Hand-over note, visit to an online drone brand

The customer sells to hobby pilots who fly through goggles in living rooms, sports halls and gardens. They want a ready-to-fly ducted micro FPV quadcopter, 75 mm from motor to motor across the diagonal. It sends live analogue video on 5.8 GHz and records 1080p on a memory card. Expect 20,000 a year. It is a mid-priced product: cost matters, but a returned machine costs them more than a slightly dearer part.

They already stock these, and we must fit them:
- Battery: 11.4 V, 300 mAh, 3.4 Wh, 9 A lasting, 62 × 17 × 16 mm, 24 g with its leads and XT30 connector.
- Camera head 19 mm wide, with an M2 thread in each side and a 12.3 mm lens. Its recorder board is 27 mm square, with holes on a 20 mm square.

What they need:
- No more than 110 × 110 × 55 mm, not counting the trailing battery lead, to fit their carry case.
- No more than 80 g with the battery.
- Full thrust at least three times the weight.
- 3.6 minutes of flight at an average 45 W.
- Parcels get dropped and beginners hit walls. A 20 N knock on a blade guard or on the top must break nothing and leave the blades free to turn. The battery must stay in place under 7 N in any direction.
- Camera angle adjustable by the pilot from 15 to 30 degrees upward.
- Set-up from a computer over USB without opening the machine, and no motor may be able to start from USB power.
- Memory card removable with bare fingers.
- A pilot can change a broken propeller or motor at home without soldering.

Use is dry, over carpet, dust and short grass. How we make it, and who supplies the rest, is open.

The designer's answer:

**What 80 g and a 75 mm diagonal demand**

At the mass limit the machine weighs 0.080 × 9.81 = 0.78 N. Three times that is 2.35 N, so each rotor must give 0.6 N. The motors stand on a square of 75/√2 = 53.0 mm. I take z from the underside, with the nose toward −y.

1. **Propellers of 40 mm.** Ideal power for 0.6 N through a 40 mm disc is 0.6^1.5/√(2 × 1.2 × 0.00126) = 8.5 W. A 31 mm propeller needs 40/31 as much, 29% more, from the same small battery. A 45 mm one would be better still, but its guard runs into the flight board (decision 3). The 40 mm propeller gets a duct 46.8 mm outside, so the machine is 53.0 + 46.8 = 99.8 mm wide.

2. **The battery hangs between the motors.** With level arms, the battery has to lie below them. Their underside is at z = 11.0 and the battery's top is at 17.1, so the machine would grow 6 mm, to 56 mm, and miss the 55 mm limit. Instead the arms rise from the motor seat at 12.4 to 20.2 at the duct, and the battery passes beneath them. The height is 50 mm.

3. **The flight board lies corner forward, between the ducts.** From the centre to a duct is 37.5 − 22.4 = 15.1 mm. A 28.5 mm board turned 45 degrees shows each duct a flat side at 14.25 mm and leaves 0.85 mm. Set square, its corners would hit the ducts. With 45 mm propellers the ducts would overlap it by more than 1.5 mm. Four silicone grommets keep rotor vibration from its inertial sensor.

**A guard that is light, and what that costs**

4. **Frame in one piece of polypropylene.** It bends in a crash where a brittle plastic cracks. Each duct is a 2 mm band, 5.2 mm deep, on four forked struts 1.4 mm thick. The blade tips clear it by about 1.4 mm. A 1 mm band is too weak for a 20 N knock between two struts: I estimate that it reaches the blades at about 7 N. A 2 mm wall is eight times as stiff. Grown inward it would leave only 0.4 mm of gap, which gives about 7 × 8 × 0.4/1.4 = 16 N, still short. So the second millimetre grows outward, which keeps the gap and gives about 7 × 8 = 56 N. Over the 28 mm between struts, 20 N then gives 20 × 28/8 = 70 N·mm with the ends held; over 3.2 mm³ that is 22 MPa, and polypropylene yields near 30. Only where the duct faces the flight board, out of reach of a wall, does the band stay 1 mm. The thicker wall costs about 1.6 g.

5. **Battery tray.** Two straps carry the battery and two bars roof it. A wall stops it at the front, and two rubber bumpers press it down with an estimated 7 N. The bars stand 8.8 mm apart, so with the battery out a USB plug reaches the board from below.

**Sixteen watts from a motor under 14 mm across**

6. **Direct-drive brushless outrunners.** Small blades waste about half the power, so I allow 2.6 mN·m at 60,000 rpm: 0.0026 × 6,283 = 16.3 W a rotor. A brushed motor of 60% efficiency would turn 11 W into heat in its can, and its brushes wear. At 9,000 rpm per volt the torque constant is 1.06 mN·m/A, so 2.5 A suffices. That speed takes 60,000/9,000 = 6.7 V; the rest of the 11.4 V covers losses, sag and quick throttle.

7. **Motor build.** Ten 0.2 mm sheets form a nine-tooth stator 11 mm across. Twelve magnets turn around it at a 0.2 mm gap, in a steel ring under an aluminium cap. Two 1.5 × 4 × 2 ball bearings sit in an aluminium base. Thrust goes from the shaft through its clip into the lower bearing, then by three M1.4 screws into the frame.

8. **Pressed-on propellers in nylon.** A screwed hub needs more height and mass. Here 5 mm of shaft is gripped by a 1.48 mm bore with three crush ribs. Once the nylon has swollen and crept, I estimate 12 mN·m of grip at the loosest bore, against 10 in a throttle step. That margin is thin and must be tested.

**Camera, recorder and transmitter under one cover**

9. **The canopy is the camera mount.** A separate bracket would add a part and mass. Two M2 screws through the canopy's cheeks are both pivot and clamp. The camera tilts from 10 degrees, where its body meets the roof, to 38, where the lens meets the hood. The canopy is 0.9 mm polypropylene with fourteen vents over the warm boards and the camera.

10. **A nylon carrier stacks the electronics.** It screws onto the posts that hold the flight board. The transmitter is taped to it, the recorder stands above, and the canopy's legs screw into its sides. The card stands 3.5 mm proud of the recorder and slides out under the canopy's edge.

**Power and wiring**

11. The flight board carries the receiver, four motor controllers and a 5 V, 1 A supply. Recorder and camera take 0.38 A, the transmitter 0.30 A and the logic 0.20 A, 0.88 A in all. USB feeds only the logic, through its own diode, so the motors stay dead.

12. Each motor has three twisted leads that run under its duct to a 1.25 mm plug. The camera's cable loops under the roof, with slack for tilting and for lifting the canopy off. There is no switch or fuse: the XT30 is the only isolator.

**How each family is made at 20,000 machines a year**

- Frame, canopy, carrier, propellers: injection moulded. Walls lean so that they release, and side holes need slides.
- Stator sheets, 800,000 a year: stamped in a progressive die.
- Motor bases, caps and rings, 80,000 each: turned, with the faces that set the air gap cut in one chucking.
- Shafts: cut and pointed from wire, grooved, hardened and ground.
- Flight board: eight layers, parts on both sides.
- Bought: bearings, magnets, clips, washers, screws, grommets, plugs, capacitor, transmitter and aerials.

**Order of assembly**

1. Stack, coat and wind the stators; press in the bearings; glue the stators on.
2. Press the shafts into the caps, add rings and magnets, drop the bells in and fit the clips.
3. Push the bumpers into the frame and screw the motors on from below.
4. Solder the flight board's leads, set it on its posts, thread the receiver aerial and plug the motors in from below.
5. Screw on the carrier; fit the transmitter, then the recorder.
6. Screw the camera into the canopy, connect it, and fix the canopy with three 4 mm screws. A 5 mm screw in a leg would hit the head of a carrier screw.
7. Check rotation and failsafe, push the card in, then press on the propellers with each shaft backed from below.
8. Slide the battery in from the rear and plug it.

**Check against the note**

- 75 mm diagonal: met.
- Live 5.8 GHz video, 1080p recording: planned, with the chosen transmitter and the 1080p60 recorder. Both are fed by the flight board, whose circuit must still be drawn and tried.
- 110 × 110 × 55 mm: met, 99.8 × 99.8 × 50 mm.
- 80 g: 74 g is an estimate, as the flight board's parts aren't modelled yet. The four grilles, the catch and the stronger motor plugs below must fit in the 6 g left; to be weighed.
- Thrust three times the weight: 4 × 0.6/0.73 = 3.3 by design; to be tested.
- 3.6 minutes at 45 W: 3.4 Wh × 0.8/45 W = 3.6 minutes, using 80% of the charge. No reserve; to be tested.
- 20 N on a guard: between struts the blades touch at an estimated 7 × 8 = 56 N, and 20 N bends the band to 22 MPa of about 30. A knock test must confirm that nothing breaks, the struts included, and that the blades stay free.
- 20 N on the top: to be tested.
- Battery under 7 N: forward it meets the stop. At the stop's foot, 7 N gives 7 × 10.2 = 71 N·mm where it joins the ducts; over 2.9 mm³ that is 25 MPa. Downward, with the bumpers' 7 N added, each strap sees 7 × 17.2/8 = 15 N·mm, or 28 MPa if its ends were free. Polypropylene yields near 30, so both are to be tested, as are the tray's walls and roof bars, which hold it sideways and upward. Rearward: missed. Friction holds about 7 × (0.5 + 0.3) = 5.6 N.
- Camera 15 to 30 degrees: met, 10 to 38.
- USB without opening, motors dead: planned, with the battery out. An 8.5 mm plug grip has an 8.8 mm gap, but the socket and circuit aren't in the model yet; both must be drawn and tried.
- Card by hand: it takes a fingernail under the canopy's edge, above a propeller; to be tested.
- Propeller or motor at home: no soldering, but a propeller needs an estimated 60 N to press on, with a support under the shaft. Pulling an old one off loads the clip and the lower bearing; to be tested. A puller that pushes on the shaft through the hub's open top would spare them and has to be designed.
- Existing camera and recorder: fit, with 19 mm between the cheeks and standoffs on a 20 mm square. Battery: 17 mm in a tray of about 17.2 mm. We must ask the customer for its greatest width, and widen the tray if that leaves no play.
- Dust, carpet and grass: the bearings are shielded, but the motors are open, with a 0.2 mm gap at the magnets; running in grit and fibres is not shown and needs a trial.
- Cost: not costed; parts and tooling must be priced before release.

Two more weak spots. The 1.25 mm motor plugs are of a type rated at about 1 A a contact and carry 2.5 A at full throttle, so they must be replaced (below), and the new ones' heating is to be tested. The blades' leading edges stand about 1 mm above the duct lip at the tips, and more further in. The ducts guard against walls, not against a finger from above.

**What is to be done next**

None of these three changes is in the model that follows, and each holds up its release.

1. Blades: a removable grille over each duct has to keep fingers out. Its bar spacing has to be worked out and the thrust measured with it on, because it costs mass and airflow.
2. Battery: add a catch behind the pack that holds 7 N without counting on friction and opens by hand. Its shape, clear of the pack's way in and of its leads, and its strength have to be worked out.
3. Motor plugs: choose a plug and socket rated for at least 2.5 A a contact, and find room for them under the flight board.

design.py (build123d, millimetres) builds the pieces and their assembly, and ends with product, the parts list, where each made piece names the folder of its shop programs. Its other words: bodies: what moves as one, the first standing still; joins: how the copies of a body hold; joints: a tree, each at 0 in the pose drawn; holds_by: the pair that keeps a setting, or hand, or load; stops: copies that meet at the end of a range; cables: drawn only; order: each copy with the way it comes from, and how far; show: about six seconds of the product at work; yearly: how many are made in a year; spec: the ratings, loads, sizes and flows of such a product; turn: leaves its place by turning; drives: what moves each axis; tools: tool points with their payload; balances: it walks, flies, swims or balances; tolerances: datums, sizes and fits that matter, by piece. Part 1 of 2:

FILE: design.py
"""Ducted 75 mm brushless FPV quadcopter with an HD recorder. Nose toward -y, left side toward +x."""

import functools
import math

from build123d import *


# ---------------------------------------------------------------- layout
WHEELBASE = 75
ARM = WHEELBASE / 2 / math.sqrt(2)
CORNERS = [(-1, 1), (-1, -1), (1, 1), (1, -1)]  # rotors 1 to 4: rear right, front right, rear left, front left
CLOCKWISE = [True, False, False, True]
BLADE_ANGLES = [20, 66, 32, 70]
SIDES = (0, 90, 180, 270)

# ---------------------------------------------------------------- frame
DUCT_TOP, DUCT_BOTTOM, DUCT_THROAT_Z = 24, 18.8, 19.6
DUCT_R, DUCT_FLARE, DUCT_WALL = 22.4, 0.8, 1
DUCT_BACKING = 1  # what the wall gains outward, except toward the flight board
DECK_Z = 23.7  # top of the bridges, and the widest line of the ducts
SEAT_Z, STRUT_DEPTH = 12.4, 1.4
STRUT_RISE = [(7, SEAT_Z), (10, 13.4), (13, 15.6), (16, 17.9), (19, 19.6), (21.2, 20.2)]  # radius, top face
STRUT_EDGE = [(3.9, 3.9), (6, 2.2), (9, 1.2), (12, 0.85), (14.5, 1.05), (17, 1.95), (19, 3.2), (19.8, 4.9), (19.9, 7.2)]  # along, half width
STRUT_FORK = [(15.6, 0), (20.4, 2.3), (20.4, -2.3)]
STRUT_EYE = [(6, 0.6), (6, -0.6), (8, -0.4), (8, 0.4)]
FORK_PAD_AT, FORK_PAD_D, FORK_PAD_Z = (20.1, 3.1), 1.6, 20.3  # a round pad where each prong meets the duct
MOTOR_PCD, MOTOR_CLEAR_D, SEAT_HOLE_D = 6.6, 1.6, 3.6  # the seat for a 1102 motor, three M1.4
SEAT_PIN_D, SEAT_PIN_H, SEAT_PIN_SPAN = 1, 0.9, 4.6  # two tapered pins at each flat of the motor's flange centre and clock it
BRIDGE_W, BRIDGE_DEPTH = 1.1, 2.9
OUTER_BRIDGE = [(37.2, 7.7), (35.4, 0)]  # end at the duct, waist
INNER_BRIDGE = [(28.3, 4.9), (27, 0)]
BOARD_HOLES = 25.5  # the square of a whoop flight board
POST_AT = BOARD_HOLES / math.sqrt(2)
POST_D, POST_BASE_D, POST_SHOULDER, POST_TOP, POST_LEAD_IN = 2.6, 3.8, 22.1, 26, 0.2
PILOT_D, PILOT_DEPTH, CLEAR_D = 1.1, 4.2, 1.6  # for 1.4 mm thread-forming screws
STACK_SCREW_L, CANOPY_SCREW_L = 5, 4  # the screws of the canopy's legs end in their lugs, short of the stack screws' heads
WEB_W, WEB_BOTTOM, BRACE_AT = 1.4, 19.2, 19.2
WELL_Z = 21  # top of the webs under the flight board
WELL_FLOOR, WELL_REACH, WELL_R = 20.2, 26, (23.3, 22.5)  # the well for the flight board: floor, reach, and its distance from the motors below and above
TRAY_HALF, TRAY_WALL, TRAY_FLOOR, TRAY_DRAFT = 8.6, 1.05, 1.1, 1.5
TRAY_ENDS, TRAY_STRAP, TRAY_ARCH = (11.4, 12.8), 2.4, 11  # the ends lean 3 degrees; the 10.6 x 8.5 grip of a micro-USB plug passes between the straps
TRAY_TIE_AT = (10.8, 11.8)  # a short rib ties each corner of the tray to its duct
BATTERY_L, BATTERY_W, BATTERY_H = 62, 17, 16  # a 300 mAh three-cell pack
# two bars roof the tray, 0.6 under the rim of the 4.9 mm USB socket, which passes between them only if the board lies the right way round; the pack has 0.7 to swell
ROOF_Z, ROOF_BAR, ROOF_GAP, ROOF_FOOT = 17.8, (1.2, 2.4), 8.8, 6  # underside; width and height of a bar; gap; where the walls begin to lean in to them
STOP_T, STOP_W, STOP_FOOT = 1.5, 9, 10  # the wall that stops the pack at the front
BUMPER_Y, BUMPER_D, BUMPER_STEM, BUMPER_SQUEEZE = 22, 5, 2, 0.8  # two rubber bumpers press the pack onto the straps with about 7 N
AERIAL_X, AERIAL_Z, AERIAL_EYE_D = 3, 20.2, 1  # two eyes in the stop hold the receiver's aerial below the ducts' lips
PINCH = 0.04
NOSE_Y, NOSE_Z, NOSE_BOSS = -36, 22.3, 4.2
CLIP = [(15.6, 44.6), (14.6, 47), (10, 47), (10, 46.1), (11.4, 46.1), (11.4, 45.1), (10, 45.1), (10, 43.8), (12.6, 42.9)]  # holder for a light strip

# ---------------------------------------------------------------- propeller, z from the top of the motor
PROP_Z = 20.4
HUB_D, HUB_WALL, HUB_SKIRT, HUB_EAVES, HUB_CROWN = 9.3, 1.1, 1.4, 6.8, 9.4
NUB_D, NUB_TOP, BOSS_D, MOUTH_D = 3, 9.9, 3.7, 2.1
ARROW_R, ARROW_W, ARROW_SPAN, ARROW_H = 3, 0.5, 60, 0.1  # the raised arrow on the dome that tells the two hands apart
HUB_WEB = 0.9  # a web ties the root of each blade to the boss
GRIP_D, GRIP_Z, CRUSH_RIBS, CRUSH_D, CRUSH_W = 1.48, 1, 3, 1.41, 0.35  # a tapered mouth leads the 1.5 mm motor shaft in; a land with three crush ribs grips 5 mm of it, also once the nylon has swollen
GRIP_TOLERANCE = 0.035  # each way, on the land; the ribs follow it, as grooves in the same core pin
# radius; trailing edge across and high; leading edge across and high; thickness
BLADE = [(2.9, -2.5, 1.8, 2.5, 6, 1.3), (5.5, -2.6, 1.8, 3.7, 6, 0.95), (8.5, -2.7, 1.9, 4.4, 6, 0.75), (11.5, -2.7, 2, 4.3, 5.7, 0.65),
         (14.5, -2.7, 2.2, 3.8, 5.3, 0.6), (17.3, -2.6, 2.5, 3, 4.9, 0.6), (19.9, -2.5, 2.8, 2, 4.5, 0.6)]
BLADE_WALL = 0.6
BLADE_TAIL, BLADE_CAMBER, TIP_CORNER, PROP_FLOOR = 0.25, 0.02, 1, -2  # thickness of the trailing edge; hollow of the face, as a share of the chord

# ---------------------------------------------------------------- canopy
CANOPY_WALL, CANOPY_FLOOR = 0.9, 15
# y; crown height; then across and high: rail, valley, shoulder, foot
CANOPY = [(-38, 40, 7.3, 37.5, 7.6, 36.5, 8, 35, 8.5, 29), (-34, 43.5, 8.3, 41, 8.8, 39.7, 9.5, 37.5, 10.3, 30),
          (-30, 46, 9, 43.8, 9.6, 42.4, 10.4, 40, 11.2, 31), (-25, 47.2, 9.7, 45.2, 10.3, 43.8, 11.1, 41.2, 11.7, 32),
          (-19, 47.3, 10, 45.6, 10.6, 44.1, 11.5, 41.5, 12.3, 33), (-13, 47, 10.1, 45.5, 10.9, 43.7, 12.3, 41.3, 14, 34),
          (-8, 46.3, 10.1, 45.1, 11, 43, 14.7, 40.8, 18.6, 33), (-3, 45.1, 10, 44.5, 11, 42.2, 19.4, 38.7, 23, 29),
          (0, 44.2, 9.7, 44, 10.8, 41.9, 21.8, 38.3, 23.7, 28), (3, 43.3, 9.3, 43.4, 10.3, 41.6, 19.6, 38.6, 22.6, 29),
          (8, 41.9, 8.4, 42.4, 9.3, 41, 13.4, 39.3, 15.8, 32), (13, 40.6, 7.3, 41.4, 8, 40.2, 9.8, 38.6, 11, 33),
          (18, 39.3, 6.2, 40.4, 6.8, 39.3, 7.8, 38, 8.5, 33), (23, 38.1, 5.2, 39.5, 5.7, 38.6, 6.4, 37.4, 6.9, 33),
          (28, 36.8, 4.5, 38.8, 4.9, 38, 5.4, 37, 5.8, 33), (36, 35, 3.9, 38.6, 4.1, 38, 4.35, 37.2, 4.6, 33)]
SKIRT = [(-40, 30.6), (-33, 31.3), (-27, 32.1), (-20, 33.3), (-13, 34.4), (-8.7, 33.7), (-5.8, 31.5), (-3.3, 27.6), (-1.8, 25.8), (0, 25.4), (1.8, 25.8),
         (3.3, 27.4), (6, 30.3), (9, 32.3), (13, 33.9), (18, 35), (24, 35.3), (29, 35.7), (32.5, 36.7), (35, 38.1), (37, 39.6)]  # lower edge: y, z
CHIN = [(2, 20.3), (2.4, 24.6), (10.5, 31.4), (10.5, 34)]  # half outline of the nose tab: x, z
FACE = [(-27.6, 51), (-33.2, 43), (-35.9, 35), (NOSE_Y - CANOPY_WALL, 25)]  # the slanted front: y, z
HOOD_R, HOOD_Z, HOOD_BACK = 8.1, 42, -22
LENS_OPENING = [(0, 29), (6, 32.5), (7, 35)]  # lower half outline: x, z
RIDGE = [(-26, 0, 48.3, 1.3), (-20, 0, 48.3, 1.3), (-13, 0, 47.9, 1.3), (-7, 0, 46.8, 1.2), (0, 0, 43.9, 1)]  # y, x, crest, half width
RIB = [(-29, 6.9, 44, 1), (-24, 6.4, 46.7, 1.1), (-18, 6, 47.1, 1.1), (-12, 5.7, 46.9, 1.1), (-3, 4.9, 44.2, 1)]
VENTS = [[(4.9, 8), (7.6, 5.2), (6.4, 13), (5.1, 19), (4.2, 23.8), (3, 23), (3.4, 16)],
         [(7.7, 3.4), (5.9, 1.4), (7.1, -3), (8.5, -0.4)],
         [(1.4, -2.9), (3, -3.4), (4.4, -7), (4.2, -10.5), (1.4, -14)],
         [(1.6, -16.8), (3.6, -14.2), (4.8, -15.4), (4.9, -24.6), (1.6, -24.6)],
         [(7.3, -16.2), (8.5, -14.5), (9.1, -17), (8.8, -25), (7.7, -24)],
         [(12.4, -2.6), (14.3, -2.2), (18.8, -5), (13, -9.8)],
         [(11, 8.2), (17.4, 3), (14.1, 0.7), (11.2, 3.4)]]
VENT_R, TAIL_NOTCH, TAIL_END, AERIAL_HOLE_D = 0.35, (3.2, 27.5), 34.9, 1.2
PIVOT_Y, PIVOT_Z, CHEEK_X, TILT = -25.5, 38.2, 11.9, 38
TRUNNION_D, CRADLE_W = 4.4, 0.7  # the camera's side bosses stop in cradles, with their holes in line
LEG_X, LEG_Z, LUG_X = 23.8, 28.3, 22.3

# ---------------------------------------------------------------- 1102 motor, z from its seat
SHAFT_D, SHAFT_L, SHAFT_FOOT, SHAFT_CHAMFER = 1.5, 15.5, -1.5, 0.15
GROOVE_D, GROOVE_Z, GROOVE_W = 1.2, -0.6, 0.4  # for a DIN 6799 1.2 clip; its 0.34 groove is widened to the thinnest blade
BEARING_D, BEARING_W, BEARING_SPLIT, LAND_D = 4, 2, 2.5, 3.3  # 681X-ZZ
BEARING_SEAT_D = BEARING_D - 0.01
WASHER_D, WASHER_T, CLIP_D, CLIP_T = 2.4, 0.2, 2.9, 0.3
FLANGE_D, FLANGE_T, FLANGE_FLAT, MOTOR_THREAD, MOTOR_PITCH = 9.6, 1.6, 3.1, 1.4, 0.3
TUBE_D, TUBE_TOP, SHOULDER_D, LEAD_IN = 4.8, 6.1, 5.1, 0.1
SLOTS, POLES, SHEETS, SHEET_T, STACK_Z = 9, 12, 10, 0.2, 2.5
STATOR_D, STATOR_BORE, YOKE_D, TOOTH_W, SHOE_R, SLOT_MOUTH, SLOT_CORNER = 11, 4.85, 6.1, 0.9, 5, 0.9, 0.18
KEY_D, COAT_T, COAT_R = 0.5, 0.1, (2.75, 5.3)  # the notch by which a mandrel lines the sheets up; the epoxy on the stack, and how far it reaches
COIL_T, AIR_GAP, MAGNET_Z, MAGNET_H, MAGNET_W = 0.5, 0.2, 2.4, 2.3, 2.5
COMB_H, COMB_GAP = 0.5, MAGNET_W + 0.1  # teeth on the cap's spigot space the magnets
BELL_D, RING_BORE, RING_Z, RING_H = 13.5, 12.7, 1.9, 3.4
SPIGOT_D, SPIGOT_H, CAP_RIM, CAP_HUB_D, CAP_CONE, CAP_BORE = 12.72, 0.6, 0.4, 4, 2.4, 1.48  # the cap's z is from the top of the flux ring
CAP_TOP, CAP_RECESS = PROP_Z - SEAT_Z - RING_Z - RING_H, [(5.75, 0.1), (3.6, 1)]
RING_LEAD_IN, CAP_COUNTERSINK = 0.15, 1.9
WINDOWS, WINDOW_R, SPOKE_W, WINDOW_CORNER = 8, (3, 5.6), 0.7, 0.55

# ---------------------------------------------------------------- electronics
BOARD_W, BOARD_T, BOARD_Z, EAR_R, EAR_HOLE_D = 28.5, 1, 23.3, 2.9, 3.4
GROMMET_D, GROMMET_FLANGE, GROMMET_SQUEEZE = 4.6, 1.2, 0.15  # each flange as fitted, and how much thicker it is when free
# places on the flight board, which lies corner forward
MOTOR_SOCKETS = [(-6.85, 12.4, 0), (-12.4, 6.85, 90), (12.4, -6.85, 270), (6.85, -12.4, 180)]
USB_AT = (0.9, 1.7)
SOCKET_L, SOCKET_W, SOCKET_H, SOCKET_PITCH, SOCKET_HOLE_D = 5.5, 3.2, 4.2, 1.25, 0.5  # three-pin PicoBlade
SOCKET_OFFSET = SOCKET_W / 2 - 1.15  # its pins stand 1.15 from its back, which faces the middle of the board
BATTERY_PADS, BATTERY_PAD_D = [(12.4, 4.5), (4.5, 12.4)], 1.2  # plus, minus
CAPACITOR_PADS, LEAD_D = [(13, 8.2), (8.2, 13)], 0.5
RECORDER_PADS = [(-13.1, v) for v in (-3, -4.5, -6)]  # 5 V, ground, video
TRANSMITTER_PADS = [(u, 13.1) for u in (-2.4, -0.9, 0.6, 2.1)]  # 5 V, ground, video, control
AERIAL_PAD, WIRE_HOLE_D = (-7.8, -13.1), 0.6
CAPACITOR_D, CAPACITOR_L, CAPACITOR_Y, CAPACITOR_Z = 5, 7, 21.8, 27.3
CARRIER_Z, CARRIER_T, CARRIER_W, FOOT_D, STANDOFF_D, LUG_D = 26.2, 1, 2, 4.6, 3, 2.8
FOOT_Z, FOOT_PLAY, RIM_T, RIM_H = BOARD_Z + BOARD_T + GROMMET_FLANGE, 0.2, 0.9, 1.3  # each foot is a cup over its post
MENU_L, MENU_W, MENU_PARK = 3.6, 2.4, (-6, 14.3)  # the two-pin PicoBlade plug of the menu lead, and its pocket on the carrier
SHELF_W, CARRIER_WINDOW = 6, (4.6, 15)
RECORDER_W, RECORDER_HOLES, RECORDER_Z, RECORDER_T = 27, 20, 32, 1  # holes on the 20 mm square of a flight stack
RECORDER_SOCKETS = [(-11.3, 4, 90), (4, -11.3, 0), (-3.6, 11.3, 0)]
CARD_L, CARD_W, CARD_T, CARD_PROUD = 15, 11, 0.8, 3.5  # microSD; it stands proud of the recorder for a fingernail
TAPE_T, TRANSMITTER_L, TRANSMITTER_W, TRANSMITTER_T = 0.5, 16, 14, 0.8
LINK_L, LINK_W, LINK_H, LINK_PITCH = 5.4, 2.7, 1.75, 0.8  # the transmitter's four-pin JST SUR socket
CAMERA_W, CAMERA_H, CAMERA_BACK, CAMERA_FRONT, LENS_D, LENS_FACE, LENS_THREAD = 19, 14, -6.4, 4, 12.3, 11.2, 12  # a 19 mm camera with an M12 lens; z along the lens, from the pivot
SENSOR_T, SENSOR_SCREWS = 0.8, 15.4
TILT_RANGE = (10, TILT)  # from the housing on the roof to the lens on its hood
PLUG_W, PLUG_H, PLUG_PITCH, PLUG_L = 10.2, 5.2, 5, 9.5  # XT30
COLLAR_L, COLLAR_T, SHRINK_D, SHRINK_L, CUP_DEPTH = 1.5, 0.25, 2.6, 3.4, 1.2  # the plug's finger grip, and the heat-shrink over its solder cups
PLUG_AT, PLUG_DIP, PLUG_YAW = (-1.2, 45, 31), 48, 4

ON_BASE = (Align.CENTER, Align.CENTER, Align.MIN)


def mirrored(half):
    """A closed outline from its half on +x."""
    return half + [(-x, y) for x, y in reversed(half) if x]


def on_board(u, v, z):
    """A place on a board that lies corner forward."""
    return Vector(u, v, z).rotate(Axis.Z, 45)


def at_motors():
    return Locations(*[(sx * ARM, sy * ARM) for sx, sy in CORNERS])


# ================================================================ frame
def strut_section(top, bottom):
    """Half section of the dish in which the struts lie, between two heights measured from their top face."""
    with BuildSketch(Plane.XZ) as section:
        with BuildLine():
            upper, lower = ([(r, z + h) for r, z in STRUT_RISE] for h in (top, bottom))
            for line in (upper, lower):
                Spline(*line, tangents=((1, 0), (1, 0.35)))
            Polyline(upper[0], (0, SEAT_Z + top), (0, SEAT_Z + bottom), lower[0])
            Line(upper[-1], lower[-1])
        make_face()
    return section.sketch


@functools.cache
def duct():
    """One duct with its four forked struts and the motor seat."""
    with BuildSketch(Plane.XY.offset(SEAT_Z - 2)) as spider:
        with BuildLine():
            for side in SIDES:
                edges = [[Vector(u, way * v).rotate(Axis.Z, side) for u, v in STRUT_EDGE] for way in (1, -1)]
                for edge in edges:
                    Spline(*edge)
                Polyline(edges[0][-1], Vector(DUCT_R + 1, 0).rotate(Axis.Z, side), edges[1][-1])
        make_face()
        for outline, radius in ((STRUT_FORK, 0.55), (STRUT_EYE, 0.35)):
            with PolarLocations(0, 4):
                add(rounded(outline, radius), mode=Mode.SUBTRACT)
        Circle(SEAT_HOLE_D / 2, mode=Mode.SUBTRACT)
    low_r = DUCT_R - DUCT_FLARE
    with BuildPart() as part:
        revolve(strut_section(0, -STRUT_DEPTH), Axis.Z)
        extrude(spider.sketch, DUCT_TOP, dir=(0, 0, 1), mode=Mode.INTERSECT)
        with BuildSketch(Plane.XZ):
            with BuildLine():
                Polyline((DUCT_R, DECK_Z), (low_r, DUCT_BOTTOM), (low_r - DUCT_WALL + 0.15, DUCT_BOTTOM), (low_r - DUCT_WALL + 0.1, DUCT_THROAT_Z), (DUCT_R - DUCT_WALL, DECK_Z))
                ThreePointArc((DUCT_R - DUCT_WALL, DECK_Z), (DUCT_R - DUCT_WALL / 2, DUCT_TOP), (DUCT_R, DECK_Z))
            make_face()
        revolve(axis=Axis.Z)
        with PolarLocations(FORK_PAD_AT[0], 4), GridLocations(0, 2 * FORK_PAD_AT[1], 1, 2), Locations((0, 0, FORK_PAD_Z - 0.8)):
            Cone(FORK_PAD_D / 2 + 0.1, FORK_PAD_D / 2 - 0.1, 0.8, align=ON_BASE)
    return part.part


def rounded(outline, radius):
    with BuildSketch() as sketch:
        Polygon(*outline, align=None)
        fillet(sketch.vertices(), radius)
    face = sketch.sketch.face()
    return face if face.normal_at().Z > 0 else -face


def duct_rooms():
    """What lies inside the middle of the duct walls."""
    mid = DUCT_R - DUCT_WALL / 2
    with BuildPart() as rooms:
        with at_motors(), Locations((0, 0, DUCT_BOTTOM)):
            Cone(mid - DUCT_FLARE, mid, DECK_Z - DUCT_BOTTOM, align=ON_BASE)
    return rooms.part


def duct_backing():
    """Thickens the ducts outward; it ends in the inner bridges, for toward the flight board there is no room. The ducts' inside is still filled."""
    low = DUCT_BOTTOM + 0.2  # clear of the ducts' lower edge, where the struts run out
    with BuildPart() as backing:
        with at_motors(), Locations((0, 0, low)):
            Cone(DUCT_R - DUCT_FLARE + DUCT_BACKING, DUCT_R + DUCT_BACKING, DECK_Z - low, align=ON_BASE)
        for z, half in ((DUCT_BOTTOM - 1, INNER_BRIDGE[0][0] - 0.2), (DUCT_TOP, INNER_BRIDGE[0][0] - 0.3)):
            with BuildSketch(Plane.XY.offset(z)):
                Rectangle(2 * half, 2 * half)
        loft(mode=Mode.SUBTRACT)
    return backing.part


def board_well(floor):
    """The room between the ducts in which the flight board lies."""
    with BuildPart() as well:
        with BuildSketch(Plane.XY.offset(floor)):
            Rectangle(2 * WELL_REACH - 4, 2 * WELL_REACH - 4)
        with BuildSketch(Plane.XY.offset(DUCT_TOP + 0.5)):
            Rectangle(2 * WELL_REACH + 1, 2 * WELL_REACH + 1)
        loft()
        with at_motors(), Locations((0, 0, WEB_BOTTOM)):
            Cone(*WELL_R, DUCT_TOP + 1 - WEB_BOTTOM, align=ON_BASE, mode=Mode.SUBTRACT)
    return well.part


def tray_section(grow, top):
    """The battery tray's inside across x, grown by a wall."""
    lean = math.tan(math.radians(TRAY_DRAFT))
    floor = TRAY_FLOOR * (1 - grow / TRAY_WALL)
    with BuildSketch(Plane.XZ) as section:
        Polygon(*mirrored([(TRAY_HALF + grow + lean * (z - TRAY_FLOOR), z) for z in (floor, top)]), align=None)
        fillet(section.vertices().group_by(Axis.Y)[0], 1.6 + grow)
    return section.sketch


def tray_side():
    """The battery tray's length, seen from the side."""
    return rounded(mirrored([(TRAY_ENDS[0], -1), (TRAY_ENDS[1], DECK_Z + 2)]), 0.1)


def under_roof():
    """The room under the tray's roof, between the straps: it narrows upward."""
    half = TRAY_HALF + math.tan(math.radians(TRAY_DRAFT)) * (ROOF_FOOT - TRAY_FLOOR) - 0.03
    with BuildPart() as room:
        for z in (-1, ROOF_Z):
            with BuildSketch(Plane.XY.offset(z)):
                Rectangle(2 * (half - 0.012 * (z - ROOF_FOOT)), 2 * (TRAY_ENDS[0] - TRAY_STRAP - 0.1 - 0.055 * z))
        loft()
    return room.part


def tray_roof():
    """Two bars across the tray, one each side of the USB socket, and the walls that lean in to them."""
    (wide, high), reach = ROOF_BAR, TRAY_HALF + TRAY_WALL / 2 + 0.3
    with BuildPart() as roof:
        with BuildSketch(Plane.YZ):
            Polygon(*mirrored([(TRAY_ENDS[0] - TRAY_STRAP - 0.1 - 0.055 * z, z) for z in (ROOF_FOOT, ROOF_Z)]), align=None)
            with Locations((on_board(*USB_AT, 0).Y, 0)), GridLocations(ROOF_GAP + wide, 0, 2, 1):
                Polygon(*mirrored([(wide / 2, ROOF_Z), (wide / 2 - 0.15, ROOF_Z + high)]), align=None)
        extrude(amount=reach, both=True)
        add(under_roof(), mode=Mode.SUBTRACT)
    return roof.part


def pack_stop():
    """Spans the front ducts, and hangs down before the pack."""
    face = -BATTERY_L / 2
    with BuildPart() as stop:
        with BuildSketch(Plane.XZ):
            add(rounded(mirrored([(STOP_W / 2 - 1.5, STOP_FOOT), (STOP_W / 2 + 2.5, DECK_Z + 4)]), 1.5))
        extrude(amount=BATTERY_L)
        with BuildSketch(Plane.YZ):
            Polygon((face, DECK_Z), (face - 0.15, STOP_FOOT - 1), (face - STOP_T + 0.2, STOP_FOOT - 1), (face - STOP_T, DECK_Z), align=None)
        extrude(amount=STOP_W, both=True, mode=Mode.INTERSECT)
    return stop.part


def nose_holes():
    """The pilot of the nose screw, and the aerial's eyes."""
    with BuildPart() as holes:
        with BuildSketch(Plane.XZ.offset(-NOSE_Y)):
            with Locations((0, NOSE_Z)):
                Circle(PILOT_D / 2)
            with Locations((0, AERIAL_Z)), GridLocations(2 * AERIAL_X, 0, 2, 1):
                Circle(AERIAL_EYE_D / 2)
        extrude(amount=NOSE_Y + BATTERY_L / 2 - 0.3)
    return holes.part


def bridge_plan(bridge):
    (end, half), (waist, _) = bridge
    with BuildSketch() as plan:
        with BuildLine():
            for way, spread in ((1, 1.5), (-1, 0.6)):
                ThreePointArc((end + way * spread, -half - way * spread * 0.5), (waist + way * BRIDGE_W / 2, 0), (end + way * spread, half + way * spread * 0.5))
            for side in (1, -1):
                Line((end + 1.5, side * (half + 0.75)), (end - 0.6, side * (half - 0.3)))
        make_face()
    return plan.sketch


def screw_circle(sx, sy):
    """Angles of a motor's three screws: the leads leave between two of them, toward the middle."""
    return [math.degrees(math.atan2(sy, sx)) + 120 * k for k in range(3)]


def make_frame():
    with BuildPart() as frame:
        # bridges between the ducts
        with BuildSketch(Plane.XY.offset(DECK_Z)):
            with PolarLocations(0, 4):
                add(bridge_plan(OUTER_BRIDGE))
                add(bridge_plan(INNER_BRIDGE))
            add(rounded(CLIP, 0.1))
            add(rounded([(-x, y) for x, y in CLIP], 0.1))
        extrude(amount=-BRIDGE_DEPTH)
        # boss for the nose screw
        with BuildSketch(Plane.XZ.offset(-NOSE_Y)):
            with Locations((0, NOSE_Z)):
                Circle(1.5)
            with Locations((0, (NOSE_Z + DECK_Z) / 2 + 1)):
                Rectangle(3, DECK_Z - NOSE_Z + 2)
            with Locations((0, DECK_Z + 2)):
                Rectangle(4, 4, mode=Mode.SUBTRACT)
        extrude(amount=-NOSE_BOSS)
        # spines and braces that carry the board posts
        for side in SIDES:
            foot = TRAY_HALF + TRAY_WALL if side in (0, 180) else POST_AT
            with BuildSketch(Plane.XZ.rotated((0, 0, side))):
                Polygon((foot, WEB_BOTTOM), (POST_AT + 4, WEB_BOTTOM), (INNER_BRIDGE[1][0], DECK_Z - BRIDGE_DEPTH), (INNER_BRIDGE[1][0], DECK_Z), (foot, DECK_Z), align=None)
            extrude(amount=WEB_W / 2, both=True)
        with BuildSketch(Plane.XY.offset(DECK_Z)):
            with PolarLocations(BRACE_AT, 4):
                Rectangle(BRIDGE_W + 0.1, 13)
        extrude(amount=WEB_BOTTOM - DECK_Z, taper=1)
        add(pack_stop())
        # battery tray: two side walls, two straps and a roof
        with BuildPart(mode=Mode.PRIVATE) as tray:
            extrude(tray_section(TRAY_WALL, DECK_Z), 20, both=True)
            extrude(tray_section(0, DECK_Z + 1), 21, both=True, mode=Mode.SUBTRACT)
            add(tray_roof())
            with BuildSketch(Plane.YZ):
                add(tray_side())
                arch = TRAY_ENDS[0] - TRAY_STRAP
                add(rounded(mirrored([(arch + 0.5, -6), (arch - 1.5, TRAY_ARCH)]), 4), mode=Mode.SUBTRACT)
            extrude(amount=15, both=True, mode=Mode.INTERSECT)
        add(tray.part)
        with BuildSketch(Plane.XY.offset(DECK_Z)):
            for sx, sy in CORNERS:
                with Locations((sx * TRAY_TIE_AT[0], sy * TRAY_TIE_AT[1])):
                    Rectangle(3, BRIDGE_W + 0.1, rotation=40 * sx * sy)
        extrude(amount=WEB_BOTTOM - DECK_Z, taper=1)
        add(duct_backing())
        add(duct_rooms(), mode=Mode.SUBTRACT)
        add(board_well(WELL_Z), mode=Mode.SUBTRACT)
        with at_motors():
            add(duct())
        # seats for the pack's bumpers
        with Locations((0, BUMPER_Y, WEB_BOTTOM), (0, -BUMPER_Y, WEB_BOTTOM)):
            Cylinder(BUMPER_D / 2 + 0.2, WELL_Z - WEB_BOTTOM, align=ON_BASE)
            Cylinder(BUMPER_STEM / 2, WELL_Z - WEB_BOTTOM, align=ON_BASE, mode=Mode.SUBTRACT)
        # board posts
        for side in SIDES:
            with Locations(Rot(0, 0, side) * Pos(POST_AT, 0, 0)):
                base, post, pilot = POST_BASE_D / 2, POST_D / 2, PILOT_D / 2
                add(turned([(0, WEB_BOTTOM), (base - 0.05, WEB_BOTTOM), (base, WELL_FLOOR), (base - 0.05, POST_SHOULDER), (post + 0.05, POST_SHOULDER), (post, POST_TOP - 2 * POST_LEAD_IN),
                            (post - POST_LEAD_IN, POST_TOP), (pilot + POST_LEAD_IN, POST_TOP), (pilot + 0.02, POST_TOP - POST_LEAD_IN), (pilot - 0.04, POST_TOP - PILOT_DEPTH), (0, POST_TOP - PILOT_DEPTH)]))
        with BuildSketch(Plane.XY.offset(SEAT_Z)):
            for sx, sy in CORNERS:
                with Locations((sx * ARM, sy * ARM)), PolarLocations(MOTOR_PCD / 2, 3, screw_circle(sx, sy)[0]):
                    Circle(MOTOR_CLEAR_D / 2)
        extrude(amount=-STRUT_DEPTH, mode=Mode.SUBTRACT)
        for sx, sy in CORNERS:
            with Locations((sx * ARM, sy * ARM, SEAT_Z)), PolarLocations(FLANGE_FLAT + SEAT_PIN_D / 2 + 0.05, 3, screw_circle(sx, sy)[0] + 60), GridLocations(0, SEAT_PIN_SPAN, 1, 2):
                Cone(SEAT_PIN_D / 2, SEAT_PIN_D / 2 - 0.15, SEAT_PIN_H, align=ON_BASE)
        add(nose_holes(), mode=Mode.SUBTRACT)
    return frame.part


def make_battery_bumper():
    """Pushed up into its seat, whose underside is z = 0."""
    r, stem, seat, head = BUMPER_D / 2, BUMPER_STEM / 2, WELL_Z - WEB_BOTTOM, WEB_BOTTOM - TRAY_FLOOR - BATTERY_H + BUMPER_SQUEEZE
    with BuildPart() as bumper:
        add(turned([(0, -head), (r - 0.6, -head), (r, 0.6 - head), (r, 0), (stem, 0), (stem, seat), (stem + 0.4, seat), (stem - 0.3, seat + 0.7), (0, seat + 0.7)]))
    return bumper.part


# ================================================================ propeller
def blade_body(upper):
    """What lies under a blade's back (upper), or under its face: a cambered aerofoil with a round nose, thickest at a third of the chord, whose back curves down to a fine edge."""
    wires, rise = [], Vector(0, 0, 1)
    rows = BLADE if upper else [(BLADE[0][0] - 0.2, *BLADE[0][1:]), *BLADE[1:-1], (BLADE[-1][0] + 0.1, *BLADE[-1][1:])]
    for r, ty, tz, ly, lz, thick in rows:
        trail, lead = Vector(r, ty, tz), Vector(r, ly, lz)
        chord, along = (lead - trail).length, (lead - trail).normalized()
        up, hollow = Vector(0, -along.Z, along.Y), BLADE_CAMBER * chord
        at = lambda share, high: trail + along * chord * share + up * high
        nose = lead + rise * thick * 0.25
        if upper:
            curve = Edge.make_bezier(trail + rise * BLADE_TAIL / up.Z, trail + along * 0.05 + rise * BLADE_WALL * 1.45 / up.Z, at(0.25, BLADE_WALL * 0.9 + hollow * 1.6),
                                     at(0.78, thick * 1.45 + hollow * 1.4), nose + Vector(0, -0.06, thick * 0.85), nose)
        else:
            curve = Edge.make_bezier(trail - along * 0.25, at(0.45, hollow * 2.2), at(0.9, hollow * 0.3), lead - along * 0.1 - up * thick * 0.3, nose + Vector(0, 0.1, 0.05))
        ends, floor = (curve @ 0, curve @ 1), PROP_FLOOR - (not upper)
        feet = [Vector(r, p.Y + way * 0.06 * (p.Z - floor), floor) for p, way in zip(ends, (-1, 1))]
        wires.append(Wire([curve, Edge.make_line(ends[1], feet[1]), Edge.make_line(feet[1], feet[0]), Edge.make_line(feet[0], ends[0])]))
    return Solid.make_loft(wires)


def tip_corners():
    """What rounds the two corners of a blade's tip."""
    r, ty, tz, ly, lz, _ = BLADE[-1]
    corners = []
    for y, z, way, sweep_back in ((ty, tz, -1, 0.04), (ly, lz, 1, 0.42)):
        flank, tip = Vector(r - TIP_CORNER * 1.3, y + way * (TIP_CORNER * 1.3 * sweep_back + 0.12)), Vector(r + 0.12, y - way * TIP_CORNER * 1.3)
        wires = []
        for high in (PROP_FLOOR - 1, z + 2):
            shift = Vector(0.06 * (z - high), way * 0.06 * (z - high), high)
            a, b, c = flank + shift, Vector(r - 0.05, y - way * 0.05) + shift, tip + shift
            far = Vector(r + 2, y + way * 3, high)
            wires.append(Wire([Edge.make_bezier(a, b, c), Edge.make_line(c, far), Edge.make_line(far, a)]))
        corners.append(Solid.make_loft(wires))
    return corners


@functools.cache
def propeller_bodies():
    """The anticlockwise propeller as seen from above, and the room under it."""
    r, lean = HUB_D / 2, math.tan(math.radians(0.5))
    inner, roof = r - HUB_WALL, HUB_CROWN - HUB_WALL - 0.2
    with BuildPart() as hub:
        with BuildSketch(Plane.XZ):
            with BuildLine():
                hem = r + lean * (HUB_EAVES - HUB_SKIRT)  # below it the halves of the mould shut on each other, at 4 degrees
                Polyline((NUB_D / 2, HUB_CROWN), (NUB_D / 2 - 0.1, NUB_TOP), (0, NUB_TOP), (0, PROP_FLOOR),
                         (hem + math.tan(math.radians(4)) * (HUB_SKIRT - PROP_FLOOR), PROP_FLOOR), (hem, HUB_SKIRT), (r, HUB_EAVES))
                Bezier((r, HUB_EAVES), (r - 0.3, HUB_CROWN - 0.5), (NUB_D / 2, HUB_CROWN))
            make_face()
        revolve(axis=Axis.Z)
    with BuildPart() as arrow:
        add(hub.part.moved(Pos(0, 0, ARROW_H)))
        with BuildSketch(Plane.XY.offset(HUB_EAVES)):
            SlotArc(Edge.make_circle(ARROW_R, start_angle=-ARROW_SPAN, end_angle=0), ARROW_W)
            Polygon((ARROW_R - 1.2 * ARROW_W, 0), (ARROW_R + 1.2 * ARROW_W, 0), (ARROW_R - 0.3, 2.4 * ARROW_W), align=None)
        extrude(amount=NUB_TOP, mode=Mode.INTERSECT)
    with BuildPart() as back:
        add([hub.part, arrow.part])
        with PolarLocations(0, 4):
            add(blade_body(True) - tip_corners())
    # the room under the blades ends at the hub's wall, which is a closed ring
    with BuildPart() as faces:
        with PolarLocations(0, 4):
            add(blade_body(False))
        with Locations((0, 0, PROP_FLOOR - 2)):
            Cone(r - 0.02 - lean * (HUB_EAVES - PROP_FLOOR + 2), r - 0.02, HUB_EAVES - PROP_FLOOR + 2, align=ON_BASE, mode=Mode.SUBTRACT)
    with BuildPart() as under:
        with BuildSketch(Plane.XZ):
            with BuildLine():
                Polyline((inner, HUB_EAVES - 0.3), (inner + 0.1, HUB_SKIRT), (25, HUB_SKIRT), (25, PROP_FLOOR - 2), (0, PROP_FLOOR - 2), (0, NUB_TOP + 1), (GRIP_D / 2, NUB_TOP + 1),
                         (GRIP_D / 2, GRIP_Z), (MOUTH_D / 2, 0), (BOSS_D / 2 - 0.1, 0), (BOSS_D / 2 + 0.05, roof))
                Bezier((BOSS_D / 2 + 0.05, roof), (inner - 0.2, roof - 0.3), (inner, HUB_EAVES - 0.3))
            make_face()
        revolve(axis=Axis.Z)
        for side in SIDES:
            with BuildSketch(Plane.YZ.rotated((0, 0, side)).offset(BOSS_D / 2 - 0.4)):
                Polygon(*mirrored([(HUB_WEB / 2 - 0.06, HUB_SKIRT + 0.3), (HUB_WEB / 2 + 0.06, HUB_CROWN)]), align=None)
            extrude(amount=inner - BOSS_D / 2 + 0.7, mode=Mode.SUBTRACT)
        add(faces.part)
        with BuildSketch(Plane.XY.offset(GRIP_Z + 0.1)):
            with PolarLocations(GRIP_D / 2, CRUSH_RIBS):
                Rectangle(CRUSH_W, CRUSH_W)
            Circle(CRUSH_D / 2, mode=Mode.SUBTRACT)
        extrude(amount=NUB_TOP + 1, mode=Mode.SUBTRACT)
    return back.part, under.part


def make_propeller_ccw():
    back, under = propeller_bodies()
    with BuildPart() as propeller:
        add(back)
        add(under, mode=Mode.SUBTRACT)
    return propeller.part


def make_propeller_cw():
    with BuildPart() as propeller:
        mirror(make_propeller_ccw(), Plane.XZ)
    return propeller.part


# ================================================================ canopy
def eased(rows, y):
    """The row at y, on curves that pass through the given rows and never overshoot them."""
    rates = [[(v - u) / (b[0] - a[0]) for u, v in zip(a, b)] for a, b in zip(rows, rows[1:])]
    slopes = [rates[0], *([2 * p * q / (p + q) if p * q > 0 else 0 for p, q in zip(a, b)] for a, b in zip(rates, rates[1:])), rates[-1]]
    k = max(0, min(len(rows) - 2, sum(r[0] <= y for r in rows) - 1))
    h = rows[k + 1][0] - rows[k][0]
    t = (y - rows[k][0]) / h
    return [(1 + 2 * t) * (1 - t) ** 2 * a + t * (1 - t) ** 2 * h * p + t * t * (3 - 2 * t) * b + t * t * (t - 1) * h * q for a, b, p, q in zip(rows[k], rows[k + 1], slopes[k], slopes[k + 1])]


def pod_corners(y):
    """Corners of the half section at y: crown, gutter, rail, valley, shoulder, foot, floor."""
    _, crown, xr, zr, xv, zv, xs, zs, xf, zf = eased(CANOPY, y)
    gutter = min(zr - 0.8, crown - 0.2)
    return [Vector(x, y, z) for x, z in ((0, crown + (crown - gutter) * 0.3), (xr - 0.9, gutter), (xr, zr), (xv, zv), (xs, zs), (xf, zf), (xf + 0.06 * (zf - CANOPY_FLOOR), CANOPY_FLOOR))]


def pod_section(y, wall):
    p = pod_corners(y)
    if wall:
        run = [b - a for a, b in zip(pod_corners(y - 0.5), pod_corners(y + 0.5))]
        legs = [Vector(b.Z - a.Z, 0, a.X - b.X).normalized() for a, b in zip(p, p[1:])]
        pairs = [(Vector(0, 0, -1), legs[0]), (legs[0], legs[0]), (legs[0], legs[2]), (legs[2], legs[3]), (legs[3], legs[4]), (legs[4], legs[5]), (legs[5], legs[5])]
        inward = [(a + b) / (1 + a.dot(b)) for a, b in pairs]
        p = [q + n * wall * math.hypot(1, n.normalized().dot(r)) for q, n, r in zip(p, inward, run)]
        p[6] = Vector(p[6].X, y, CANOPY_FLOOR - 1)
        p[1:3] = [(p[0] + p[1] * 5) / 6, Vector(p[1].X + 0.2, y, p[1].Z - 0.05)]
        p[3] = Vector(max(p[3].X, p[2].X + 0.2), y, p[3].Z)
        p[4] = Vector(max(p[4].X, p[3].X + 0.2), y, p[4].Z)
        p[5], p[6] = (Vector(max(q.X, p[4].X + more), y, q.Z) for q, more in ((p[5], 0.2), (p[6], 1.2)))
    between = lambda a, b, t: p[a] + (p[b] - p[a]) * t
    spans = [(between(0, 1, 0.6), p[1], p[2]), (p[2], p[3], between(3, 4, 0.6)), (between(3, 4, 0.6), p[4], between(4, 5, 0.4)), (between(4, 5, 0.4), p[5], between(5, 6, 0.3))]
    flip = lambda q: Vector(-q.X, q.Y, q.Z)
    edges = [Edge.make_bezier(flip(spans[0][0]), p[0], spans[0][0]), *(Edge.make_bezier(*s) for s in spans), Edge.make_line(spans[-1][-1], p[6]), Edge.make_line(p[6], flip(p[6])),
             Edge.make_line(flip(p[6]), flip(spans[-1][-1])), *(Edge.make_bezier(*map(flip, reversed(s))) for s in reversed(spans))]
    return Wire(edges)


def pod(wall):
    first, last = CANOPY[0][0], CANOPY[-1][0] - 6 * bool(wall)
    count = round((last - first) / 2)
    return Solid.make_loft([pod_section(first + (last - first) * k / count, wall) for k in range(count + 1)])


def arch(y, radius, centre, floor):
    """A round arch across x, with legs that spread a little."""
    lean = math.radians(3)
    spring = Vector(radius * math.cos(lean), y, centre + radius * math.sin(lean))
    foot = Vector(spring.X + (spring.Z - floor) * math.tan(lean), y, floor)
    flip = lambda q: Vector(-q.X, q.Y, q.Z)
    return Wire([Edge.make_three_point_arc(spring, (0, y, centre + radius), flip(spring)), Edge.make_line(flip(spring), flip(foot)), Edge.make_line(flip(foot), foot), Edge.make_line(foot, spring)])


def hood(wall):
    stations = [(HOOD_BACK, -4.6), (-25, -1.9), (-28, -0.1), (-31, 0.6), (-34, 0.8), (-38, 0.8)]  # y, rise
    return Solid.make_loft([arch(y, HOOD_R - wall, HOOD_Z + rise, 33 - wall) for y, rise in stations])


def spindle(rows, side):
    """A rib on the deck that runs out at its ends."""
    wires = []
    for y, x, crest, half in rows:
        feet = [Vector(side * x + way * half * 1.45, y, crest - 2.2) for way in (-1, 1)]
        wires.append(Wire([Edge.make_bezier(feet[0], (side * x, y, crest + 2.2), feet[1]), Edge.make_line(*reversed(feet))]))
    return Solid.make_loft(wires)


def behind_face(depth):
    """All that lies more than depth behind the slanted front."""
    with BuildPart() as room:
        with BuildSketch(Plane.YZ):
            with BuildLine():
                line = [(y + depth * (1 + 0.22 * (z > 38)), z) for y, z in FACE]
                Spline(*line, tangents=((-0.62, -0.78), (0, -1)))
                Polyline(line[-1], (line[-1][0], 21), (line[-1][0] - 0.4, 12), (45, 12), (45, 55), (line[0][0] + 3, 55), line[0])
            make_face()
        extrude(amount=30, both=True)
    return room.part


def lens_opening():
    with BuildPart() as opening:
        with BuildSketch(Plane.XZ):
            with BuildLine():
                half = LENS_OPENING[-1][0]
                Polyline((-half, HOOD_Z), *[(-x, z) for x, z in reversed(LENS_OPENING[1:])], *LENS_OPENING, (half, HOOD_Z))
                ThreePointArc((half, HOOD_Z), (0, HOOD_Z + half), (-half, HOOD_Z))
            make_face()
        extrude(amount=60)
        add(behind_face(1.3), mode=Mode.SUBTRACT)
    return opening.part


def inner_pad(side, x, y, z, half):
    """A drafted rib on the inside of the wall, with a lead-in below, for a screw at (y, z) to draw against."""
    with BuildPart() as pad:
        for rise, lead_in in ((-half - 0.6, 0.6), (0.2 - half, 0), (9, 0)):
            with BuildSketch(Plane.XY.offset(z + rise)):
                with Locations((side * (x + 2 + lead_in - rise * 0.01), y)):
                    Rectangle(4, 2 * half + rise * 0.05)
        loft(ruled=True)
    return pad.part


def cradle(side):
    """A quarter round before and above the camera's side boss."""
    r = TRUNNION_D / 2 + 0.1
    with BuildPart() as seat:
        for rise in (0, 9):
            with BuildSketch(Plane.XY.offset(PIVOT_Z + 0.3 + rise)):
                with Locations((side * (CAMERA_W / 2 - CRADLE_W + 2 - rise * 0.01), PIVOT_Y - 1.7)):
                    Rectangle(4, 3 + rise * 0.05)
        loft()
        with Locations(Plane.YZ * Pos(PIVOT_Y, PIVOT_Z)):
            Cylinder(r, 2 * CHEEK_X + 4, mode=Mode.SUBTRACT)
    return seat.part


def screw_seats(side):
    """The raised seats of the camera's screw and the leg's screw."""
    with BuildPart() as seats:
        with BuildSketch(Plane.YZ.offset(side * CHEEK_X)):
            with Locations((PIVOT_Y, PIVOT_Z - 0.4)):
                SlotOverall(5.6, 4.2, rotation=80)
        extrude(amount=-side * 1.3)
        with BuildSketch(Plane.YZ.offset(side * LEG_X)):
            with Locations((0, LEG_Z)):
                Circle(1.4)
        extrude(amount=-side * 1.2)
    return seats.part


def screw_holes(side):
    """The holes for the screws of one side; side 0 is the nose."""
    with BuildPart() as holes:
        if side:
            for x, y, z, d in ((CAMERA_W / 2, PIVOT_Y, PIVOT_Z, 2.2), (LUG_X, 0, LEG_Z, CLEAR_D)):
                with BuildSketch(Plane.YZ.offset(side * (x - 0.5))):
                    with Locations((y, z)):
                        Circle(d / 2)
                extrude(amount=side * 4)
        else:
            with BuildSketch(Plane.XZ.offset(-NOSE_Y - 0.5)):
                with Locations((0, NOSE_Z)):
                    Circle(CLEAR_D / 2)
            extrude(amount=3)
    return holes.part


@functools.cache
def canopy_bodies():
    """The canopy as seen from above, and the room under it with its vents."""
    with BuildPart() as outer:
        add(pod(0))
        add(hood(0))
        add(spindle(RIDGE, 1))
        for side in (1, -1):
            add(spindle(RIB, side))
        add(behind_face(0), mode=Mode.INTERSECT)
    with BuildPart() as room:
        add(pod(CANOPY_WALL))
        add(hood(CANOPY_WALL))
        add(behind_face(CANOPY_WALL), mode=Mode.INTERSECT)
        for side in (1, -1):
            add(inner_pad(side, CAMERA_W / 2, PIVOT_Y, PIVOT_Z, 2), mode=Mode.SUBTRACT)
            add(cradle(side), mode=Mode.SUBTRACT)
            add(inner_pad(side, LUG_X, 0, LEG_Z, 1.4), mode=Mode.SUBTRACT)
    with BuildPart() as below:
        with BuildSketch(Plane.YZ):
            with BuildLine():
                Spline(*SKIRT)
                Polyline(SKIRT[-1], (SKIRT[-1][0], CANOPY_FLOOR - 2), (SKIRT[0][0], CANOPY_FLOOR - 2), SKIRT[0])
            make_face()
        extrude(amount=29, both=True)
        with BuildSketch(Plane.XZ.offset(33)):
            add(rounded(mirrored(CHIN), 1))
        extrude(amount=10, mode=Mode.SUBTRACT)
    with BuildPart() as vents:
        with BuildSketch(Plane.XY.offset(28)):
            for outline in VENTS:
                add(rounded(outline, VENT_R))
                add(rounded([(-x, y) for x, y in outline], VENT_R))
            half, y = TAIL_NOTCH
            add(rounded(mirrored([(half - 0.5, y), (half + 0.7, y + 12)]), 2))
            with Locations((0, TAIL_END + 2)):
                Rectangle(14, 4)
            Circle(AERIAL_HOLE_D / 2)
        extrude(amount=25)
    return outer.part, [room.part, below.part, vents.part]


def make_canopy():
    outer, rooms = canopy_bodies()
    with BuildPart() as canopy:
        add(outer)
        for room in (*rooms, lens_opening()):
            add(room, mode=Mode.SUBTRACT)
        add([screw_seats(side) for side in (1, -1)])
        add([screw_holes(side) for side in (1, -1, 0)], mode=Mode.SUBTRACT)
    return canopy.part


# ================================================================ motor
def turned(profile):
    """A body of revolution about z from its (radius, z) corners."""
    with BuildPart() as body:
        with BuildSketch(Plane.XZ):
            Polygon(*profile, align=None)
        revolve(axis=Axis.Z)
    return body.part


def ring(outside, inside, height, z=0):
    with BuildPart() as body:
        with BuildSketch(Plane.XY.offset(z)):
            Circle(outside / 2)
            Circle(inside / 2, mode=Mode.SUBTRACT)
        extrude(amount=height)
    return body.part


def make_motor_base():
    seat, land, lead = BEARING_SEAT_D / 2, LAND_D / 2, LEAD_IN
    with BuildPart() as base:
        add(turned([(seat + lead, 0), (FLANGE_D / 2, 0), (FLANGE_D / 2, FLANGE_T), (SHOULDER_D / 2, FLANGE_T), (SHOULDER_D / 2, STACK_Z), (TUBE_D / 2, STACK_Z),
                    (TUBE_D / 2, TUBE_TOP - lead), (TUBE_D / 2 - lead, TUBE_TOP), (seat + lead, TUBE_TOP), (seat, TUBE_TOP - lead), (seat, TUBE_TOP - BEARING_W),
                    (land, TUBE_TOP - BEARING_W), (land, BEARING_W), (seat, BEARING_W), (seat, lead)]))
        # three flats leave a lobe for each screw and a way out for the leads
        with BuildSketch():
            with PolarLocations(FLANGE_FLAT + 2, 3, 60):
                Rectangle(4, FLANGE_D)
            with PolarLocations(MOTOR_PCD / 2, 3):
                Circle(MOTOR_THREAD / 2)
        extrude(amount=FLANGE_T, mode=Mode.SUBTRACT)
    return base.part


def slot_corners():
    """One slot of the stator, centred on +x and open to the outside."""
    flank = lambda along, across: Vector(along, -across).rotate(Axis.Z, 180 / SLOTS)
    half = [flank(math.sqrt(YOKE_D ** 2 - TOOTH_W ** 2) / 2, TOOTH_W / 2), flank(SHOE_R, TOOTH_W / 2), Vector(SHOE_R + 0.1, SLOT_MOUTH / 2), Vector(STATOR_D / 2 + 0.4, SLOT_MOUTH / 2)]
    return [(p.X, p.Y) for p in half] + [(p.X, -p.Y) for p in reversed(half)]


def stator_plan():
    with BuildSketch() as plan:
        Circle(STATOR_D / 2)
        Circle(STATOR_BORE / 2, mode=Mode.SUBTRACT)
        with PolarLocations(0, SLOTS):
            add(rounded(slot_corners(), SLOT_CORNER), mode=Mode.SUBTRACT)
    return plan.sketch


def make_stator_lamination():
    with BuildPart() as lamination:
        with BuildSketch():
            add(stator_plan())
            with Locations((-STATOR_BORE / 2, 0)):
                Circle(KEY_D / 2, mode=Mode.SUBTRACT)
        extrude(amount=SHEET_T)
    return lamination.part

def make_stator_coating():
    """Epoxy fused onto the stack: it lines the slots and covers both ends of the teeth, and leaves the bore and the air gap bare."""
    stack = SHEETS * SHEET_T
    with BuildPart() as coating:
        with BuildSketch(Plane.XY.offset(-COAT_T)):
            Circle(COAT_R[1])
            Circle(COAT_R[0], mode=Mode.SUBTRACT)
            with PolarLocations(0, SLOTS):
                add(offset(rounded(slot_corners(), SLOT_CORNER), -COAT_T, mode=Mode.PRIVATE), mode=Mode.SUBTRACT)
        extrude(amount=stack + 2 * COAT_T)
        extrude(stator_plan(), stack, dir=(0, 0, 1), mode=Mode.SUBTRACT)
    return coating.part


def make_stator_winding():
    stack = SHEETS * SHEET_T
    with BuildPart() as coil:
        with BuildSketch(Plane.YZ.offset(YOKE_D / 2 + 0.2)):
            with Locations((0, STACK_Z + stack / 2)):
                RectangleRounded(TOOTH_W + 2 * (COAT_T + COIL_T), stack + 2 * (COAT_T + COIL_T), COIL_T + 0.2)
                Rectangle(TOOTH_W + 2 * COAT_T, stack + 2 * COAT_T, mode=Mode.SUBTRACT)
        extrude(amount=SHOE_R - YOKE_D / 2 - 0.5)
    with BuildPart() as winding:
        with PolarLocations(0, SLOTS, 180):
            add(coil.part)
        # links from coil to coil, and the joints to the three leads
        add(ring(YOKE_D + 1, YOKE_D - 0.4, 0.35, STACK_Z + stack + 0.35))
        with Locations((-4.2, 0, 0.15)):
            Box(1.4, 2.6, STACK_Z - 0.5, align=ON_BASE)
    return winding.part


def window_plan():
    """One window of the bell cap, centred on +x."""
    with BuildSketch() as window:
        Circle(WINDOW_R[1])
        apex = SPOKE_W / 2 / math.sin(math.pi / WINDOWS)
        spread = lambda x: (x - apex) * math.tan(math.pi / WINDOWS)
        Polygon((WINDOW_R[0], -spread(WINDOW_R[0])), (7, -spread(7)), (7, spread(7)), (WINDOW_R[0], spread(WINDOW_R[0])), align=None, mode=Mode.INTERSECT)
        fillet(window.vertices(), WINDOW_CORNER)
    return window.sketch


def make_bell_cap():
    (wide, eaves), (narrow, roof), end, sink = *CAP_RECESS, -SPIGOT_H - COMB_H, (CAP_COUNTERSINK - CAP_BORE) / 2
    with BuildPart() as cap:
        add(turned([(CAP_BORE / 2, roof), (narrow, roof), (wide, eaves), (wide, end), (SPIGOT_D / 2 - LEAD_IN, end), (SPIGOT_D / 2, end + LEAD_IN), (SPIGOT_D / 2, 0),
                    (BELL_D / 2, 0), (BELL_D / 2, CAP_RIM), (CAP_HUB_D / 2, CAP_CONE), (CAP_HUB_D / 2, CAP_TOP), (CAP_COUNTERSINK / 2, CAP_TOP), (CAP_BORE / 2, CAP_TOP - sink)]))
        with BuildSketch():
            with PolarLocations(0, WINDOWS):
                add(window_plan())
        extrude(amount=CAP_TOP, mode=Mode.SUBTRACT)
        # a notch for each magnet
        with BuildSketch(Plane.XY.offset(end)):
            with PolarLocations(wide, POLES):
                Rectangle(2, COMB_GAP)
        extrude(amount=COMB_H, mode=Mode.SUBTRACT)
    return cap.part


def make_flux_ring():
    with BuildPart() as flux_ring:
        add(ring(BELL_D, RING_BORE, RING_H))
        chamfer(flux_ring.edges().group_by(Axis.Z)[-1].sort_by(SortBy.RADIUS)[0], RING_LEAD_IN)
    return flux_ring.part


def make_rotor_magnet():
    with BuildPart() as magnet:
        with BuildSketch():
            Circle(RING_BORE / 2 - 0.02)
            Circle(STATOR_D / 2 + AIR_GAP, mode=Mode.SUBTRACT)
            Rectangle(RING_BORE, MAGNET_W, align=(Align.MIN, Align.CENTER), mode=Mode.INTERSECT)
        extrude(amount=MAGNET_H)
    return magnet.part


def make_motor_shaft():
    r, top = SHAFT_D / 2, SHAFT_FOOT + SHAFT_L
    with BuildPart() as shaft:
        add(turned([(0, SHAFT_FOOT), (r - SHAFT_CHAMFER, SHAFT_FOOT), (r, SHAFT_FOOT + SHAFT_CHAMFER), (r, top - SHAFT_CHAMFER), (r - SHAFT_CHAMFER, top), (0, top)]))
        add(ring(SHAFT_D + 1, GROOVE_D, GROOVE_W, GROOVE_Z), mode=Mode.SUBTRACT)
    return shaft.part


def make_bearing_outer_ring():
    with BuildPart() as outer:
        add(ring(BEARING_D, BEARING_SPLIT + 0.06, BEARING_W))
        for z in (0, BEARING_W - 0.1):  # the shields lie below the faces
            add(ring(LAND_D + 0.1, 1, 0.1, z), mode=Mode.SUBTRACT)
    return outer.part


def make_bearing_inner_ring():
    with BuildPart() as inner:
        add(ring(BEARING_SPLIT, SHAFT_D, BEARING_W))
    return inner.part


def make_shaft_washer():
    with BuildPart() as washer:
        add(ring(WASHER_D, SHAFT_D + 0.05, WASHER_T))
    return washer.part


def make_shaft_clip():
    with BuildPart() as clip:
        with BuildSketch():
            Circle(CLIP_D / 2)
            Circle(GROOVE_D / 2, mode=Mode.SUBTRACT)
            Polygon((0, -0.5), (0, 0.5), (-0.6, 0.5), (-2, 0.9), (-2, -0.9), (-0.6, -0.5), align=None, mode=Mode.SUBTRACT)
        extrude(amount=CLIP_T)
    return clip.part


# ================================================================ screws
def cross_screw(d, length, head_d, head_h, point):
    with BuildPart() as screw:
        add(turned([(0, -length), (d / 2 - point * 0.5, -length), (d / 2, point - length), (d / 2, 0), (head_d / 2, 0), (head_d / 2, head_h * 0.5), (head_d * 0.36, head_h), (0, head_h)]))
        for side in (0, 90):
            with BuildSketch(Plane.XZ.rotated((0, 0, side))):
                Polygon((-head_d * 0.3, head_h), (-0.15, head_h * 0.2), (0.15, head_h * 0.2), (head_d * 0.3, head_h), align=None)
            extrude(amount=head_d * 0.07, both=True, mode=Mode.SUBTRACT)
    return screw.part


def make_motor_screw():
    return cross_screw(MOTOR_THREAD, 3, 2.5, 0.8, 0.2)


def make_camera_screw():
    return cross_screw(2, 5, 3.4, 0.9, 0.25)


def make_stack_screw():
    return cross_screw(1.4, STACK_SCREW_L, 2.7, 1.15, 1.1)


def make_canopy_screw():
    return cross_screw(1.4, CANOPY_SCREW_L, 2.7, 1.15, 1.1)


# ================================================================ flight board
def board_plan():
    with BuildSketch() as plan:
        Rectangle(BOARD_W, BOARD_W)
        with GridLocations(BOARD_HOLES, BOARD_HOLES, 2, 2):
            Circle(EAR_R)
        fillet([v for v in plan.vertices() if abs(max(abs(v.X), abs(v.Y)) - BOARD_W / 2) < 0.01], 1)
        with GridLocations(BOARD_HOLES, BOARD_HOLES, 2, 2):
            Circle(EAR_HOLE_D / 2, mode=Mode.SUBTRACT)
    return plan.sketch


def make_flight_board():
    with BuildPart() as board:
        extrude(board_plan(), BOARD_T)
        with BuildSketch():
            for places, d in ((BATTERY_PADS, BATTERY_PAD_D), ([*CAPACITOR_PADS, *RECORDER_PADS, *TRANSMITTER_PADS, AERIAL_PAD], WIRE_HOLE_D)):
                with Locations(*places):
                    Circle(d / 2)
            for u, v, angle in MOTOR_SOCKETS:
                with Locations(Location((u, v), angle)), GridLocations(SOCKET_PITCH, 0, 3, 1):
                    Circle(SOCKET_HOLE_D / 2)
        extrude(amount=BOARD_T, mode=Mode.SUBTRACT)
    return board.part


def make_grommet():
    """The board's underside is z = 0."""
    r, waist, bore, flange = GROMMET_D / 2, EAR_HOLE_D / 2, POST_D / 2, GROMMET_FLANGE + GROMMET_SQUEEZE
    lower = [(bore, 0.3 - flange), (bore + 0.3, -flange), (r - 0.2, -flange), (r, 0.2 - flange), (r, 0), (waist, 0)]
    with BuildPart() as grommet:
        add(turned(lower + [(x, BOARD_T - z) for x, z in reversed(lower)]))
    return grommet.part


def make_motor_socket():
    """Hangs under z = 0, its pins up through the board."""
    with BuildPart() as socket:
        with BuildSketch():
            Rectangle(SOCKET_L, SOCKET_W)
        extrude(amount=-SOCKET_H)
        with BuildSketch(Plane.XY.offset(-SOCKET_H)):
            Rectangle(SOCKET_L - 1.1, SOCKET_W - 1)
            with Locations((0, SOCKET_W / 2)):
                Rectangle(1.4, 1.2)  # keyway
        extrude(amount=2.8, mode=Mode.SUBTRACT)
        with BuildSketch():
            with Locations((0, -SOCKET_OFFSET)), GridLocations(SOCKET_PITCH, 0, 3, 1):
                Circle(0.2)
        extrude(amount=BOARD_T + 0.3)
    return socket.part


def make_motor_plug():
    """Its leads leave at z = 0."""
    with BuildPart() as plug:
        with BuildSketch():
            Rectangle(SOCKET_L - 1.1, SOCKET_W - 1 + PINCH)
            with Locations((0, SOCKET_W / 2 - 0.4)):
                Rectangle(1.2, 0.6)
        extrude(amount=3.9)
        Box(SOCKET_L - 0.3, SOCKET_W - 0.6, 0.7, align=ON_BASE)
    return plug.part
